**Flexible shaft coupling for small CNC axes**

**Who needs it**
- Builders of small CNC machines who drive a ball screw directly from a stepper or servo motor.
- They need exact positioning through reversals, and shafts that come apart unmarked.

**What it joins**
- Two plain 8 mm h6 shafts, without keyways, each in its own bearings.
- At least 15 mm of each shaft is free to hold. Their ends stand 1 to 3 mm apart.
- The motor mount is spigoted, so the shaft axes meet within 0.02 mm. Small angles and end float remain.

**Targets**
- Peak torque: 2.5 Nm, reversing, without slip.
- No backlash. Wind-up at peak torque: 0.2° at most.
- Angle between shafts: 0.8° in any direction.
- End float: 0.08 mm each way, from heating of the screw.
- Speed: up to 3,000 rpm.
- Room: turns freely in a 32 mm bore, and is no longer than 30 mm.
- Mass: 40 g at most, to spare the motor's acceleration.
- Life: 10,000 running hours without lubrication.
- Fitting: ordinary metric hex keys, from the side, with the shafts in place.

**Environment**
- Inside a closed, dry motor mount, at up to 80 °C.

**Business**
- 10,000 a year.
- Factory cost: €14 at most, assembled.

**Who makes it**
- We are a precision components firm with CNC lathes, machining centres, grinders, presses and an assembly room. Regular suppliers cover castings, forgings, mouldings, sintered parts, springs, sheet work, heat treatment, surface finishes and fasteners.

# The design

**Stiff in twist, soft in tilt**

The brief asks for two opposite things. At 2.5 Nm the coupling may wind up only 0.2°, so it needs at least 720 Nm/rad. Yet it must bend through 0.8° once every turn. Ten thousand hours at 3,000 rpm is 1.8 thousand million turns, so the bending stress must stay below the fatigue limit. I design for a peak of 2.8 Nm, 1° and 0.1 mm of end float, to keep a margin on each.

A one-piece helical coupling is the obvious cheap answer. With 12 mm of grip at each end, 6 mm of the 30 mm is left for coils. Three aluminium coils, 1.5 mm wide and 11 mm deep in the full 32 mm envelope, give EI/(2πRn) = 70,000 × 166 / (2π × 10.5 × 3), or about 59 Nm/rad. That winds up 2.4° at peak. Even a single steel turn of that section winds up 0.28°. An elastomer spider twists as well, and it softens at 80 °C.

Thin steel leaves, bolted alternately to the two shafts, suit the task: they pull in their own plane and bend out of it. One pack takes angle and end float but no parallel offset. Two packs would take offset, but the spigoted mount keeps it within 0.02 mm. With hubs of the length I arrive at below, two packs would also leave only 1.3 mm of the 30 mm for a middle piece, which needs about 3 mm of thread. The cost aim settles it: one pack.

**Seven leaves, not one plate**

The four joints sit on a 17.5 mm circle, two opposite ones for each hub. At 2.8 Nm each joint carries 2,800 / 17.5 = 160 N. The sides of a square leaf then act as links, and two of them pull in each direction.

Between the flat clamping lands a link is 7.6 mm long. At the brief's limits a corner lifts 0.12 mm from tilt and 0.08 mm from end float. A solid 0.7 mm plate would see about 3Etδ/L² = 3 × 200,000 × 0.7 × 0.2 / 7.6², or 1,450 MPa. That is above the strength of hard-rolled 301, about 1,275 MPa. Seven loose leaves of 0.1 mm see a seventh of it and have the same section in tension. If two links carry everything, each pulls 226 N over 4.25 × 0.7 mm, or 76 MPa.

At my own limits I estimate ±190 MPa from tilt, with 150 MPa steady from end float and 40 MPa from torque. With an allowance for fretting, that uses about 0.7 of the fatigue capacity. It is an estimate until a life test confirms it.

The leaf is 19 mm square, and its corners stay inside the 26 mm hub. Its 10.5 mm centre hole clears a shaft end by 1.25 mm all round, because shafts set 1 mm apart can reach into the pack if they sit off centre.

**Joints that hold by friction**

If a joint slips in a crash, a screw thread bearing on the thin leaves would cut them. So each corner has a stainless bush. Its 3.48 mm sleeve passes through the leaves and a 1 mm spacer, and stands 0.5 mm into a 3.5 mm seat in the hub. The seat is 0.7 mm deep, so the sleeve never touches its floor and all the preload goes through the leaves.

An M2.5 screw at 1.1 Nm pulls about 1,100 / (0.2 × 2.5) = 2,200 N. I expect about 1,700 N after settling. At a friction of 0.10 that still holds 0.10 × 1,700 × 17.5 = 3.0 Nm. A 1.2 mm neck on the bush raises the screw's head, so the stretched length is 4.6 mm where it would be 3.4 mm. The same settling then costs up to a quarter less preload. Bush and spacer have R0.2 edges where the leaves bend over them.

**Gripping a plain shaft**

A grub screw would mark the shaft and push it off centre. A loose clamp cap would need two screws and another piece for each hub. I slit the hub instead and leave a hinge, so one M3 × 12 screw closes a jaw. At 1.5 Nm it pulls 2,500 N. The screw is 8.4 mm from the axis and the hinge about 11 mm on the other side, so the jaw presses with 2,500 × 19.4 / 11 = 4,400 N. At a friction of 0.10 that holds 0.10 × 2 × 4,400 × 4 = 3.5 Nm, before what the hinge itself takes.

Closing the jaw must not bend the face that carries the pack. A 1 mm cross slit separates the 7 mm jaw from a 3.65 mm flange. It is skewed 13° so that it runs on past the hinge and both sides can give. With the flange, slit and jaw, each hub is 11.65 mm long.

I estimate 325 MPa in the hinge at the greatest H7/h6 play. 7075-T6 yields at about 500 MPa; 6061 and the common casting alloys yield below 325. Steel would be strong enough, but the hubs are about 25 g of the 34 g total and would weigh about 70 g in steel.

**Two hubs in each other's way**

Each hub's disc screws have their heads towards the other hub. Pockets of 6.2 mm clear the 5.2 mm collars by 0.5 mm all round. The heads reach 3.7 mm into pockets 4.15 mm deep. Full tilt and end float together move a head's edge 0.29 mm, which leaves 0.16 mm before the step.

The second hub's screws can't be put in once the hubs are together. They wait in 4.8 mm head rooms, 7.2 mm deep, where a screw can back right out of its thread. A 3.4 mm key hole behind each lets the 2 mm key through but not the 4.5 mm head. The pocket leaves 1.65 mm of metal to the bore and 0.95 mm under the rim groove.

**Making 10,000 a year**

One hub design serves both ends, so 20,000 alike share the set-ups. They are turned from bar, with bore and inner face in one chucking so that they are square. Milling adds the holes and slits. The lengthwise slit ends in the arc of a 25 mm saw, and a cutter through the bore removes the feather edge this leaves. Tumbling and clear anodising finish them.

Leaves number 70,000, enough to pay for a progressive die; laser cutting would cost machine time on every one. They are brushed afterwards, because a burr could start a crack. Bushes and spacers are turned from 303 bar, which cuts freely. All screws are bought ISO 4762 class 12.9.

**Assembly**

1. Stack the leaves on two bushes, add the other two from the opposite face, and press on the spacers. The pack is now one unit.
2. Drop the second hub's screws, with thread lock, into the first hub's head rooms.
3. Lay the pack in its seats and run in the first hub's screws, also with thread lock.
4. Seat the second hub a quarter turn on, and run in its screws through the key holes.
5. Align both bores on a ground 8 mm mandrel and tighten all four disc screws.
6. Fit the clamp screws loosely.

**Check against the brief**

- Peak torque 2.5 Nm: the workings give 3.0 Nm at the settled disc joints and 3.5 Nm at the clamps, less the hinge's share, which has to be worked out; slip to be tested.
- Backlash: none while the friction joints hold; to be tested.
- Wind-up: estimated at 0.15°, from 950 Nm/rad; to be tested.
- Angle and end float: clearances met at 1° and 0.1 mm together; leaf life of 10,000 hours to be tested.
- Speed 3,000 rpm: to be tested. Both clamp screws lie on one side, and I estimate 14 g mm of unbalance, or 1.4 N at that speed. The speed test must show whether the hubs need balancing.
- Room: met. It sweeps 28.6 mm over the clamp heads and is 26 mm long.
- Mass: met, 34 g.
- Shafts and fitting: met, with 8 H7 bores and a 2.5 mm key from the side. That shafts come apart unmarked is to be checked after the slip test.
- 80 °C: all load-carrying pieces are metal; to be confirmed in the life test.
- Cost: not costed. One pack, one hub design, blanked leaves and standard screws serve it.

The weak spots are these. The clamped hinge stays in tension, up to 325 MPa at the greatest play, so the coupling must be kept dry. Even humid air can crack 7075-T6 under a steady pull across the grain. The T73 temper resists this and yields at about 430 MPa; the choice must be settled before release. Tightening a clamp with no shaft in it bends the jaw for good, so the fitting instructions must forbid it. The disc threads are only 2.95 mm long, 1.2 diameters, which is all the flange allows. And a mount that loses its alignment will load the bearings, because one pack gives no offset. Even the 0.02 mm allowed does so, as does bore play, which lets each jaw push its shaft up to 0.012 mm off centre. My leaf estimate leaves this out; the load on leaves and bearings has to be worked out first.

design.py (build123d, millimetres) builds the pieces and their assembly, and ends with product, the parts list, where each made piece names the folder of its shop programs. Its other words: bodies: what moves as one, the first standing still; joins: how the copies of a body hold; joints: a tree, each at 0 in the pose drawn; flexible: thin and springy; stops: copies that meet at the end of a range; order: each copy with the way it comes from, and how far; show: about six seconds of the product at work; stands: false if it is held, hung or bolted down; mounted: what a wall, door or bench holds; comes_out: pulls right out; spins: how it spins; flexes: a piece that bends as the hinge; part_of: the larger machine; yearly: how many are made in a year; spec: the ratings, loads, sizes and flows of such a product; turn: leaves its place by turning; aside: pushed off its place meanwhile; tolerances: datums, sizes and fits that matter, by piece.

FILE: design.py
from math import radians, sqrt, tan
from build123d import *

# Coupling
OUTSIDE_D = 26
LENGTH = 26
BORE_D = 8  # ISO 286 H7, for a plain 8 h6 motor shaft or screw end
BOLT_CIRCLE = 17.5
SLIT_BEARING = 225  # of the upper hub's slit; the lower hub's lies a quarter turn on
PEAK_TORQUE = 2800  # N mm, twice the rated torque
TILT = 1  # degrees between the shafts, about either diagonal of the pack
END_FLOAT = 0.1  # each way

# Disc pack: at each corner a bush passes through the leaves and a pressed-on spacer into its seat in a hub
LEAVES = 7
LEAF_T = 0.1  # thin enough to bear full tilt and end float together
LEAF_SIDE = 19
LEAF_CORNER_R = 2.5
LEAF_CENTRE_D = 10.5  # clears the shafts
COLLAR_D = 5.2  # of bush and spacer alike
COLLAR_T = 1
COLLAR_EDGE_R = 0.2  # the leaves bend over it
SEAT_D = 3.5  # takes the sleeve, in leaves and hub
SLEEVE_D = SEAT_D - 0.02
SLEEVE_LEAD = 0.1
SPACER_BORE = SLEEVE_D - 0.015  # a light press: it only keeps the pack together until the screws are in
SPIGOT_L = 0.5  # of the sleeve, beyond the spacer
BOLT_HOLE_D = 2.7  # ISO 273 fine for M2.5
BOLT_SINK_D = 3  # clears the fillet under the screw's head
NECK_L = 1.2  # under the screw's head: a longer screw loses less preload by settling
PACK_T = LEAVES * LEAF_T
GAP = PACK_T + 2 * COLLAR_T
SLEEVE_L = PACK_T + COLLAR_T + SPIGOT_L

# Hub: inner face on z = 0, slit open toward +x, jaw on the -y side
HUB_L = (LENGTH - GAP) / 2
END_CHAMFER = 0.2
INNER_CHAMFER = 0.3
LEAD_IN, LEAD_IN_L = 0.4, 0.7  # 30 degree entry to the bore
JAW_L = 7
SLIT_W = 1
SLIT_END = 11.3  # from the axis to the blind end, on the end face
SLIT_SAW_D = 25  # the blind end follows the saw's arc
CROSS_SKEW = 13  # degrees: the cross slit runs on past the hinge, so that both its sides give
RELIEF_D, RELIEF_W = 7.5, 2  # a keyseat cut in the bore takes the feather edge off the hinge
RELIEF_END = 6  # from the axis
FLANGE_T = HUB_L - JAW_L - SLIT_W
GROOVE_Z = FLANGE_T + SLIT_W / 2
GROOVE_W = 1.5
GROOVE_DEPTH = 0.2
GROOVE_FLANK = 30  # degrees from the axis
POCKET_D = 6.2  # clears a collar by 0.5 all round
POCKET_DEPTH = GROOVE_Z  # opens into the cross slit
HEAD_ROOM_D, HEAD_ROOM_DEPTH = 4.8, 7.2  # a disc screw backs right out of its thread into it
SEAT_DEPTH = SPIGOT_L + 0.2  # the sleeve stays off the floor, so all preload clamps the leaves
DISC_TAP_DEPTH = FLANGE_T + SLIT_W  # through the flange
DISC_DRILL_DEPTH = 5.3
CLAMP_X = 8.4
CLAMP_FROM_END = 3.7
CLAMP_SEAT = 6.2  # from the slit's middle to the floor of the counterbore
COUNTERBORE_D = 5.8
CLAMP_CLEAR_D = 3.4  # ISO 273 medium for M3
KEY_HOLE_D = CLAMP_CLEAR_D  # one drill makes both

# Screws, ISO 4762 class 12.9: thread, pitch, length, head diameter, key
# Clamp screws are tightened to 1.5 Nm, only on a shaft; disc screws to 1.1 Nm
CLAMP_M, CLAMP_PITCH, CLAMP_L, CLAMP_HEAD_D, CLAMP_KEY = 3, 0.5, 12, 5.5, 2.5
DISC_M, DISC_PITCH, DISC_L, DISC_HEAD_D, DISC_KEY = 2.5, 0.45, 8, 4.5, 2
KNURL_RIBS = 40
KNURL_DEPTH = 0.08

RIM_R = OUTSIDE_D / 2
BORE_R = BORE_D / 2
BOLT_R = BOLT_CIRCLE / 2
BOLT_SQUARE = BOLT_R * sqrt(2)
CLAMP_Z = HUB_L - CLAMP_FROM_END
GROOVE_RUN = GROOVE_DEPTH / tan(radians(GROOVE_FLANK))
SAW_Z = FLANGE_T + SLIT_SAW_D / 2
SAW_X = sqrt((SLIT_SAW_D / 2) ** 2 - (SAW_Z - HUB_L) ** 2) - SLIT_END
RELIEF_X = RELIEF_D / 2 - RELIEF_END
DISC_CORE_D = DISC_M - DISC_PITCH
TAPPED = [(BOLT_R, 0), (-BOLT_R, 0)]
POCKETS = [(0, BOLT_R), (0, -BOLT_R)]
STANDING = (Align.CENTER, Align.CENTER, Align.MIN)
HANGING = (Align.CENTER, Align.CENTER, Align.MAX)


def make_hub():
    with BuildPart() as hub:
        # Turned blank with its groove
        with BuildSketch(Plane.XZ):
            Polygon((BORE_R, INNER_CHAMFER), (BORE_R + INNER_CHAMFER, 0),
                    (RIM_R - INNER_CHAMFER, 0), (RIM_R, INNER_CHAMFER),
                    (RIM_R, HUB_L - END_CHAMFER), (RIM_R - END_CHAMFER, HUB_L),
                    (BORE_R + LEAD_IN, HUB_L), (BORE_R, HUB_L - LEAD_IN_L), align=None)
            with Locations((RIM_R - GROOVE_DEPTH / 2, GROOVE_Z)):
                Trapezoid(GROOVE_W, GROOVE_DEPTH, GROOVE_FLANK, rotation=90, mode=Mode.SUBTRACT)
        revolve(axis=Axis.Z)

        # Clamp screw: counterbore and clearance in the fixed half, M3 through the jaw
        with Locations(Plane((CLAMP_X, CLAMP_SEAT, CLAMP_Z), z_dir=(0, 1, 0))):
            Cylinder(COUNTERBORE_D / 2, RIM_R, align=STANDING, mode=Mode.SUBTRACT)
            Cylinder(CLAMP_CLEAR_D / 2, CLAMP_SEAT, align=HANGING, mode=Mode.SUBTRACT)
            Hole(CLAMP_M / 2)

        # Pockets for the other hub's bushes and disc screws, and key holes to reach them
        with Locations(*[Pos(x, y) * Rot(180, 0, 0) for x, y in POCKETS]):
            CounterBoreHole(KEY_HOLE_D / 2, POCKET_D / 2, POCKET_DEPTH)
            Hole(HEAD_ROOM_D / 2, HEAD_ROOM_DEPTH)

        # Seats for this hub's bushes and M2.5 holes for its disc screws
        with Locations(*[Pos(x, y) * Rot(180, 0, 0) for x, y in TAPPED]):
            CounterBoreHole(DISC_M / 2, SEAT_D / 2, SEAT_DEPTH, DISC_TAP_DEPTH)
            Hole(DISC_CORE_D / 2, DISC_DRILL_DEPTH)  # ends in the drill's point, drawn flat

        # Lengthwise slit, which leaves the jaw's hinge at its blind end
        with BuildSketch(Plane.XZ):
            SlotCenterPoint((RIM_R, SAW_Z), (SAW_X, SAW_Z), SLIT_SAW_D)
        extrude(amount=SLIT_W / 2, both=True, mode=Mode.SUBTRACT)

        # Cross slit, which frees the jaw from the flange
        with BuildSketch(Plane.XY.offset(FLANGE_T)):
            with Locations(Pos(RIM_R, SLIT_W / 2) * Rot(0, 0, -CROSS_SKEW)):
                Rectangle(3 * OUTSIDE_D, OUTSIDE_D, align=(Align.CENTER, Align.MAX))
        extrude(amount=SLIT_W, mode=Mode.SUBTRACT)

        # Relief at the foot of the hinge
        with Locations((RELIEF_X, 0, GROOVE_Z)):
            Cylinder(RELIEF_D / 2, RELIEF_W, align=STANDING, mode=Mode.SUBTRACT)
    return hub.part


def make_disc_leaf():
    with BuildPart() as leaf:
        with BuildSketch():
            RectangleRounded(LEAF_SIDE, LEAF_SIDE, LEAF_CORNER_R)
            Circle(LEAF_CENTRE_D / 2, mode=Mode.SUBTRACT)
            with GridLocations(BOLT_SQUARE, BOLT_SQUARE, 2, 2):
                Circle(SEAT_D / 2, mode=Mode.SUBTRACT)
        extrude(amount=LEAF_T)
    return leaf.part


def make_bush():
    """The collar bears on the leaves at z = 0; the sleeve hangs below it."""
    with BuildPart() as bush:
        Cylinder(COLLAR_D / 2, COLLAR_T, align=STANDING)
        fillet(bush.edges().filter_by(GeomType.CIRCLE), COLLAR_EDGE_R)
        Cylinder(DISC_HEAD_D / 2, COLLAR_T + NECK_L, align=STANDING)
        Cylinder(SLEEVE_D / 2, SLEEVE_L, align=HANGING)
        chamfer(bush.edges().sort_by(Axis.Z)[0], SLEEVE_LEAD)
        with Locations((0, 0, COLLAR_T + NECK_L)):
            CounterSinkHole(BOLT_HOLE_D / 2, BOLT_SINK_D / 2, counter_sink_angle=90)
    return bush.part


def make_spacer():
    with BuildPart() as spacer:
        Cylinder(COLLAR_D / 2, COLLAR_T, align=STANDING)
        fillet(spacer.edges().filter_by(GeomType.CIRCLE), COLLAR_EDGE_R)
        Hole(SPACER_BORE / 2)
    return spacer.part


def cap_screw(d, length, head_d, key, ribs=0):
    """Socket head cap screw: the head, as high as the thread is wide, stands on z = 0."""
    with BuildPart() as screw:
        Cylinder(head_d / 2, d, align=STANDING)
        Cylinder(d / 2, length, align=HANGING)
        chamfer(screw.edges().sort_by(Axis.Z)[0], d / 10)
        fillet(screw.edges().sort_by(Axis.Z)[-1], d / 8)
        with BuildSketch(Plane.XY.offset(d)):
            RegularPolygon(key / 2, 6, major_radius=False)
        extrude(amount=-0.55 * d, mode=Mode.SUBTRACT)
        with Locations((0, 0, d)):  # lead-in of the socket
            Cone(0, 0.6 * key, 0.4 * key, align=HANGING, mode=Mode.SUBTRACT)
        if ribs:
            with BuildSketch(Plane.XY.offset(0.15 * d)):
                with PolarLocations(head_d / 2, ribs):
                    RegularPolygon(KNURL_DEPTH, 4)
            extrude(amount=0.6 * d, mode=Mode.SUBTRACT)
    return screw.part


def make_clamp_screw():
    return cap_screw(CLAMP_M, CLAMP_L, CLAMP_HEAD_D, CLAMP_KEY, KNURL_RIBS)


def make_disc_screw():
    return cap_screw(DISC_M, DISC_L, DISC_HEAD_D, DISC_KEY)


# Places: the hubs, a clamp screw in its hub, and the four disc joints on the hubs' inner faces
LOWER = Pos(0, 0, HUB_L) * Rot(0, 0, SLIT_BEARING + 90) * Rot(180, 0, 0)
UPPER = Pos(0, 0, HUB_L + GAP) * Rot(0, 0, SLIT_BEARING)
CLAMP = Pos(CLAMP_X, CLAMP_SEAT, CLAMP_Z) * Rot(-90, 0, 0)
BOLTS = [hub * Pos(x, y) * Rot(180, 0, 0) for hub in (LOWER, UPPER) for x, y in TAPPED]

if __name__ == "__main__":
    hub, leaf, bush, spacer = make_hub(), make_disc_leaf(), make_bush(), make_spacer()
    clamp_screw, disc_screw = make_clamp_screw(), make_disc_screw()
    assembly = Compound(children=[
        LOWER * hub,  # Hub-1
        UPPER * hub,  # Hub-2
        *[Pos(0, 0, HUB_L + COLLAR_T + n * LEAF_T) * leaf for n in range(LEAVES)],  # Disc leaf
        *[bolt * spacer for bolt in BOLTS],  # Spacer
        *[bolt * Pos(0, 0, COLLAR_T + PACK_T) * bush for bolt in BOLTS],  # Bush
        *[bolt * Pos(0, 0, GAP + NECK_L) * disc_screw for bolt in BOLTS],  # Disc screw, thread lock
        LOWER * CLAMP * clamp_screw,  # Clamp screw-1
        UPPER * CLAMP * clamp_screw,  # Clamp screw-2
    ])

UP, DOWN = [0, 0, 1], [0, 0, -1]
MIDDLE = [0, 0, LENGTH / 2]
PACK = [f"Disc leaf-{n + 1}" for n in range(LEAVES)]
DISC_SCREWS = [f"Disc screw, thread lock-{n + 1}" for n in range(len(BOLTS))]
LOWER_CLAMP, UPPER_CLAMP = Plane(LOWER * CLAMP), Plane(UPPER * CLAMP)
UNSCREW = 360 * CLAMP_L / CLAMP_PITCH  # degrees: a clamp screw leaves its thread about halfway, and then its clearance hole
COLLAR_LAND = (SEAT_D + COLLAR_D) / 4  # radius of a point on the face that clamps the leaves
BACKED_OFF = DISC_L - NECK_L - GAP - SEAT_DEPTH  # until a disc screw leaves its thread

product = {
    "name": "Single disc flexible shaft coupling",
    "yearly": 10000,
    "part_of": "CNC machine axis",
    "stands": False,  # the two shafts carry it
    "mounted": ["Hub-1"],  # clamped on the motor's shaft, as Hub-2 is on the screw's; neither is fixed
    "pieces": {
        "Hub": {"folder": "hub", "material": "aluminium 7075-T6", "finish": "anodised aluminium"},
        "Disc leaf": {"folder": "disc_leaf", "material": "stainless spring steel 301", "finish": "stainless steel", "flexible": True},
        "Bush": {"folder": "bush", "material": "stainless steel 303", "finish": "stainless steel"},
        "Spacer": {"folder": "spacer", "material": "stainless steel 303", "finish": "stainless steel"},
        "Disc screw, thread lock": {"bought": f"ISO4762 M{DISC_M}x{DISC_L}", "finish": "blackened steel"},
        "Clamp screw": {"bought": f"ISO4762 M{CLAMP_M}x{CLAMP_L}", "finish": "blackened steel"},
    },
    "bodies": {
        "driving hub": ["Hub-1", *DISC_SCREWS[:2], "Bush-1", "Bush-2", "Spacer-1", "Spacer-2"],
        "pack": PACK,
        "driven hub": ["Hub-2", *DISC_SCREWS[2:], "Bush-3", "Bush-4", "Spacer-3", "Spacer-4"],
        "lower screw": ["Clamp screw-1"],
        "upper screw": ["Clamp screw-2"],
    },
    "joins": [[f"Spacer-{n + 1}", f"Bush-{n + 1}", "press"] for n in range(len(BOLTS))],
    "joints": [
        {"name": "tilt", "type": "hinge", "on": "driving hub", "moves": "pack", "at": MIDDLE,
         "axis": Plane(LOWER).x_dir, "range": [-TILT, TILT], "flexes": PACK[0]},
        # Nothing slides: the leaves bend about the other line and out of plane, and spring back
        {"name": "flex", "type": "turn-slide", "on": "pack", "moves": "driven hub", "at": MIDDLE, "axis": UP,
         "about": Plane(UPPER).x_dir, "range": {"turn": [-TILT, TILT], "slide": [-END_FLOAT, END_FLOAT]}},
        # At 0 the head is seated; up to half a turn more springs the jaw onto the shaft
        {"name": "lower clamp", "type": "screw", "on": "driving hub", "moves": "lower screw", "at": LOWER_CLAMP.origin,
         "axis": LOWER_CLAMP.z_dir, "pitch": CLAMP_PITCH, "range": [0, UNSCREW], "comes_out": True},
        {"name": "upper clamp", "type": "screw", "on": "driven hub", "moves": "upper screw", "at": UPPER_CLAMP.origin,
         "axis": UPPER_CLAMP.z_dir, "pitch": CLAMP_PITCH, "range": [0, UNSCREW], "comes_out": True},
    ],
    "stops": [{"joint": "lower clamp", "at": 0, "between": ["Clamp screw-1", "Hub-1"]},
              {"joint": "upper clamp", "at": 0, "between": ["Clamp screw-2", "Hub-2"]}],
    "spins": {"axis": UP, "at": [0, 0, 0]},  # it turns with the two shafts, in the machine's bearings
    "order": [
        {"group": "disc pack", "steps": [
            {"put": ["Bush-3", "Bush-4"]},
            *[{"put": [leaf], "from": UP, "travel": 10} for leaf in PACK],
            {"put": ["Bush-1", "Bush-2", "Spacer-3", "Spacer-4"], "from": UP, "travel": 10},
            {"put": ["Spacer-1", "Spacer-2"], "from": DOWN, "travel": 10}]},
        {"put": ["Hub-1"]},
        # Hub-2's screws wait head down in Hub-1's head rooms: their heads don't pass the key holes
        {"put": DISC_SCREWS[2:], "from": UP, "travel": 10},
        {"put": ["@disc pack"], "from": UP, "travel": 15},
        {"put": DISC_SCREWS[:2], "from": UP, "travel": 10},
        # Hub-2 seats on its bushes; its screws are then run in through Hub-1's key holes.
        # All four are tightened with both bores on a mandrel, which holds them in line within 0.02
        {"put": ["Hub-2"], "from": UP, "travel": 10, "aside": {screw: [0, 0, -BACKED_OFF] for screw in DISC_SCREWS[2:]}},
        {"put": ["Clamp screw-1"], "from": LOWER_CLAMP.z_dir, "travel": 20},
        {"put": ["Clamp screw-2"], "from": UPPER_CLAMP.z_dir, "travel": 20},
    ],
    "show": [
        {"move": {"lower clamp": 720, "upper clamp": 720}, "seconds": 0.8},
        {"move": {"lower clamp": 0, "upper clamp": 0}, "seconds": 0.8},
        {"move": {"tilt": TILT, "flex.slide": END_FLOAT}, "seconds": 0.4},
        {"move": {"tilt": 0, "flex.turn": TILT, "flex.slide": -END_FLOAT}, "seconds": 0.4},
        {"move": {"tilt": -TILT, "flex.turn": 0, "flex.slide": 0}, "seconds": 0.4},
        {"move": {"tilt": 0}, "seconds": 0.3},
        {"move": {"spin": 720}, "seconds": 3, "steady": True},
    ],
    "tolerances": {
        "Hub": {"general": "ISO 2768-mK", "datums": [[BOLT_SQUARE / 2, BOLT_SQUARE / 2, 0], [0, BORE_R, FLANGE_T / 2]],
                "features": [{"at": [0, BORE_R, FLANGE_T / 2], "size": "H7", "ra": 0.8},  # through jaw and flange, after anodising
                             *[{"at": [x, SEAT_D / 2, SEAT_DEPTH / 2], "size": "H8", "position": 0.02} for x, _ in TAPPED]]},
        "Bush": {"general": "ISO 2768-fH", "datums": [[COLLAR_LAND, 0, 0], [SLEEVE_D / 2, 0, -PACK_T]],
                 "features": [{"at": [SLEEVE_D / 2, 0, -PACK_T], "size": "js6", "ra": 0.8}]},
        "Spacer": {"general": "ISO 2768-fH", "datums": [[COLLAR_LAND, 0, 0], [SPACER_BORE / 2, 0, COLLAR_T / 2]],
                   "features": [{"at": [SPACER_BORE / 2, 0, COLLAR_T / 2], "size": "JS7"},
                                {"at": [COLLAR_LAND, 0, COLLAR_T], "place": 0.02}]},
    },
    "spec": {
        "size": [OUTSIDE_D, 27.2, LENGTH], "grams": 34, "rpm": 10000, "celsius": [-30, 100],
        "mates": [[hub, f"plain bore {BORE_D} H7"] for hub in ("Hub-1", "Hub-2")],
        # Peak torque, as a couple on the wall of the driven bore
        "loads": [{"on": "Hub-2", "newtons": PEAK_TORQUE / BORE_D, "way": [0, side, 0],
                   "at": [side * BORE_R, 0, LENGTH - JAW_L / 2]} for side in (1, -1)],
    },
}
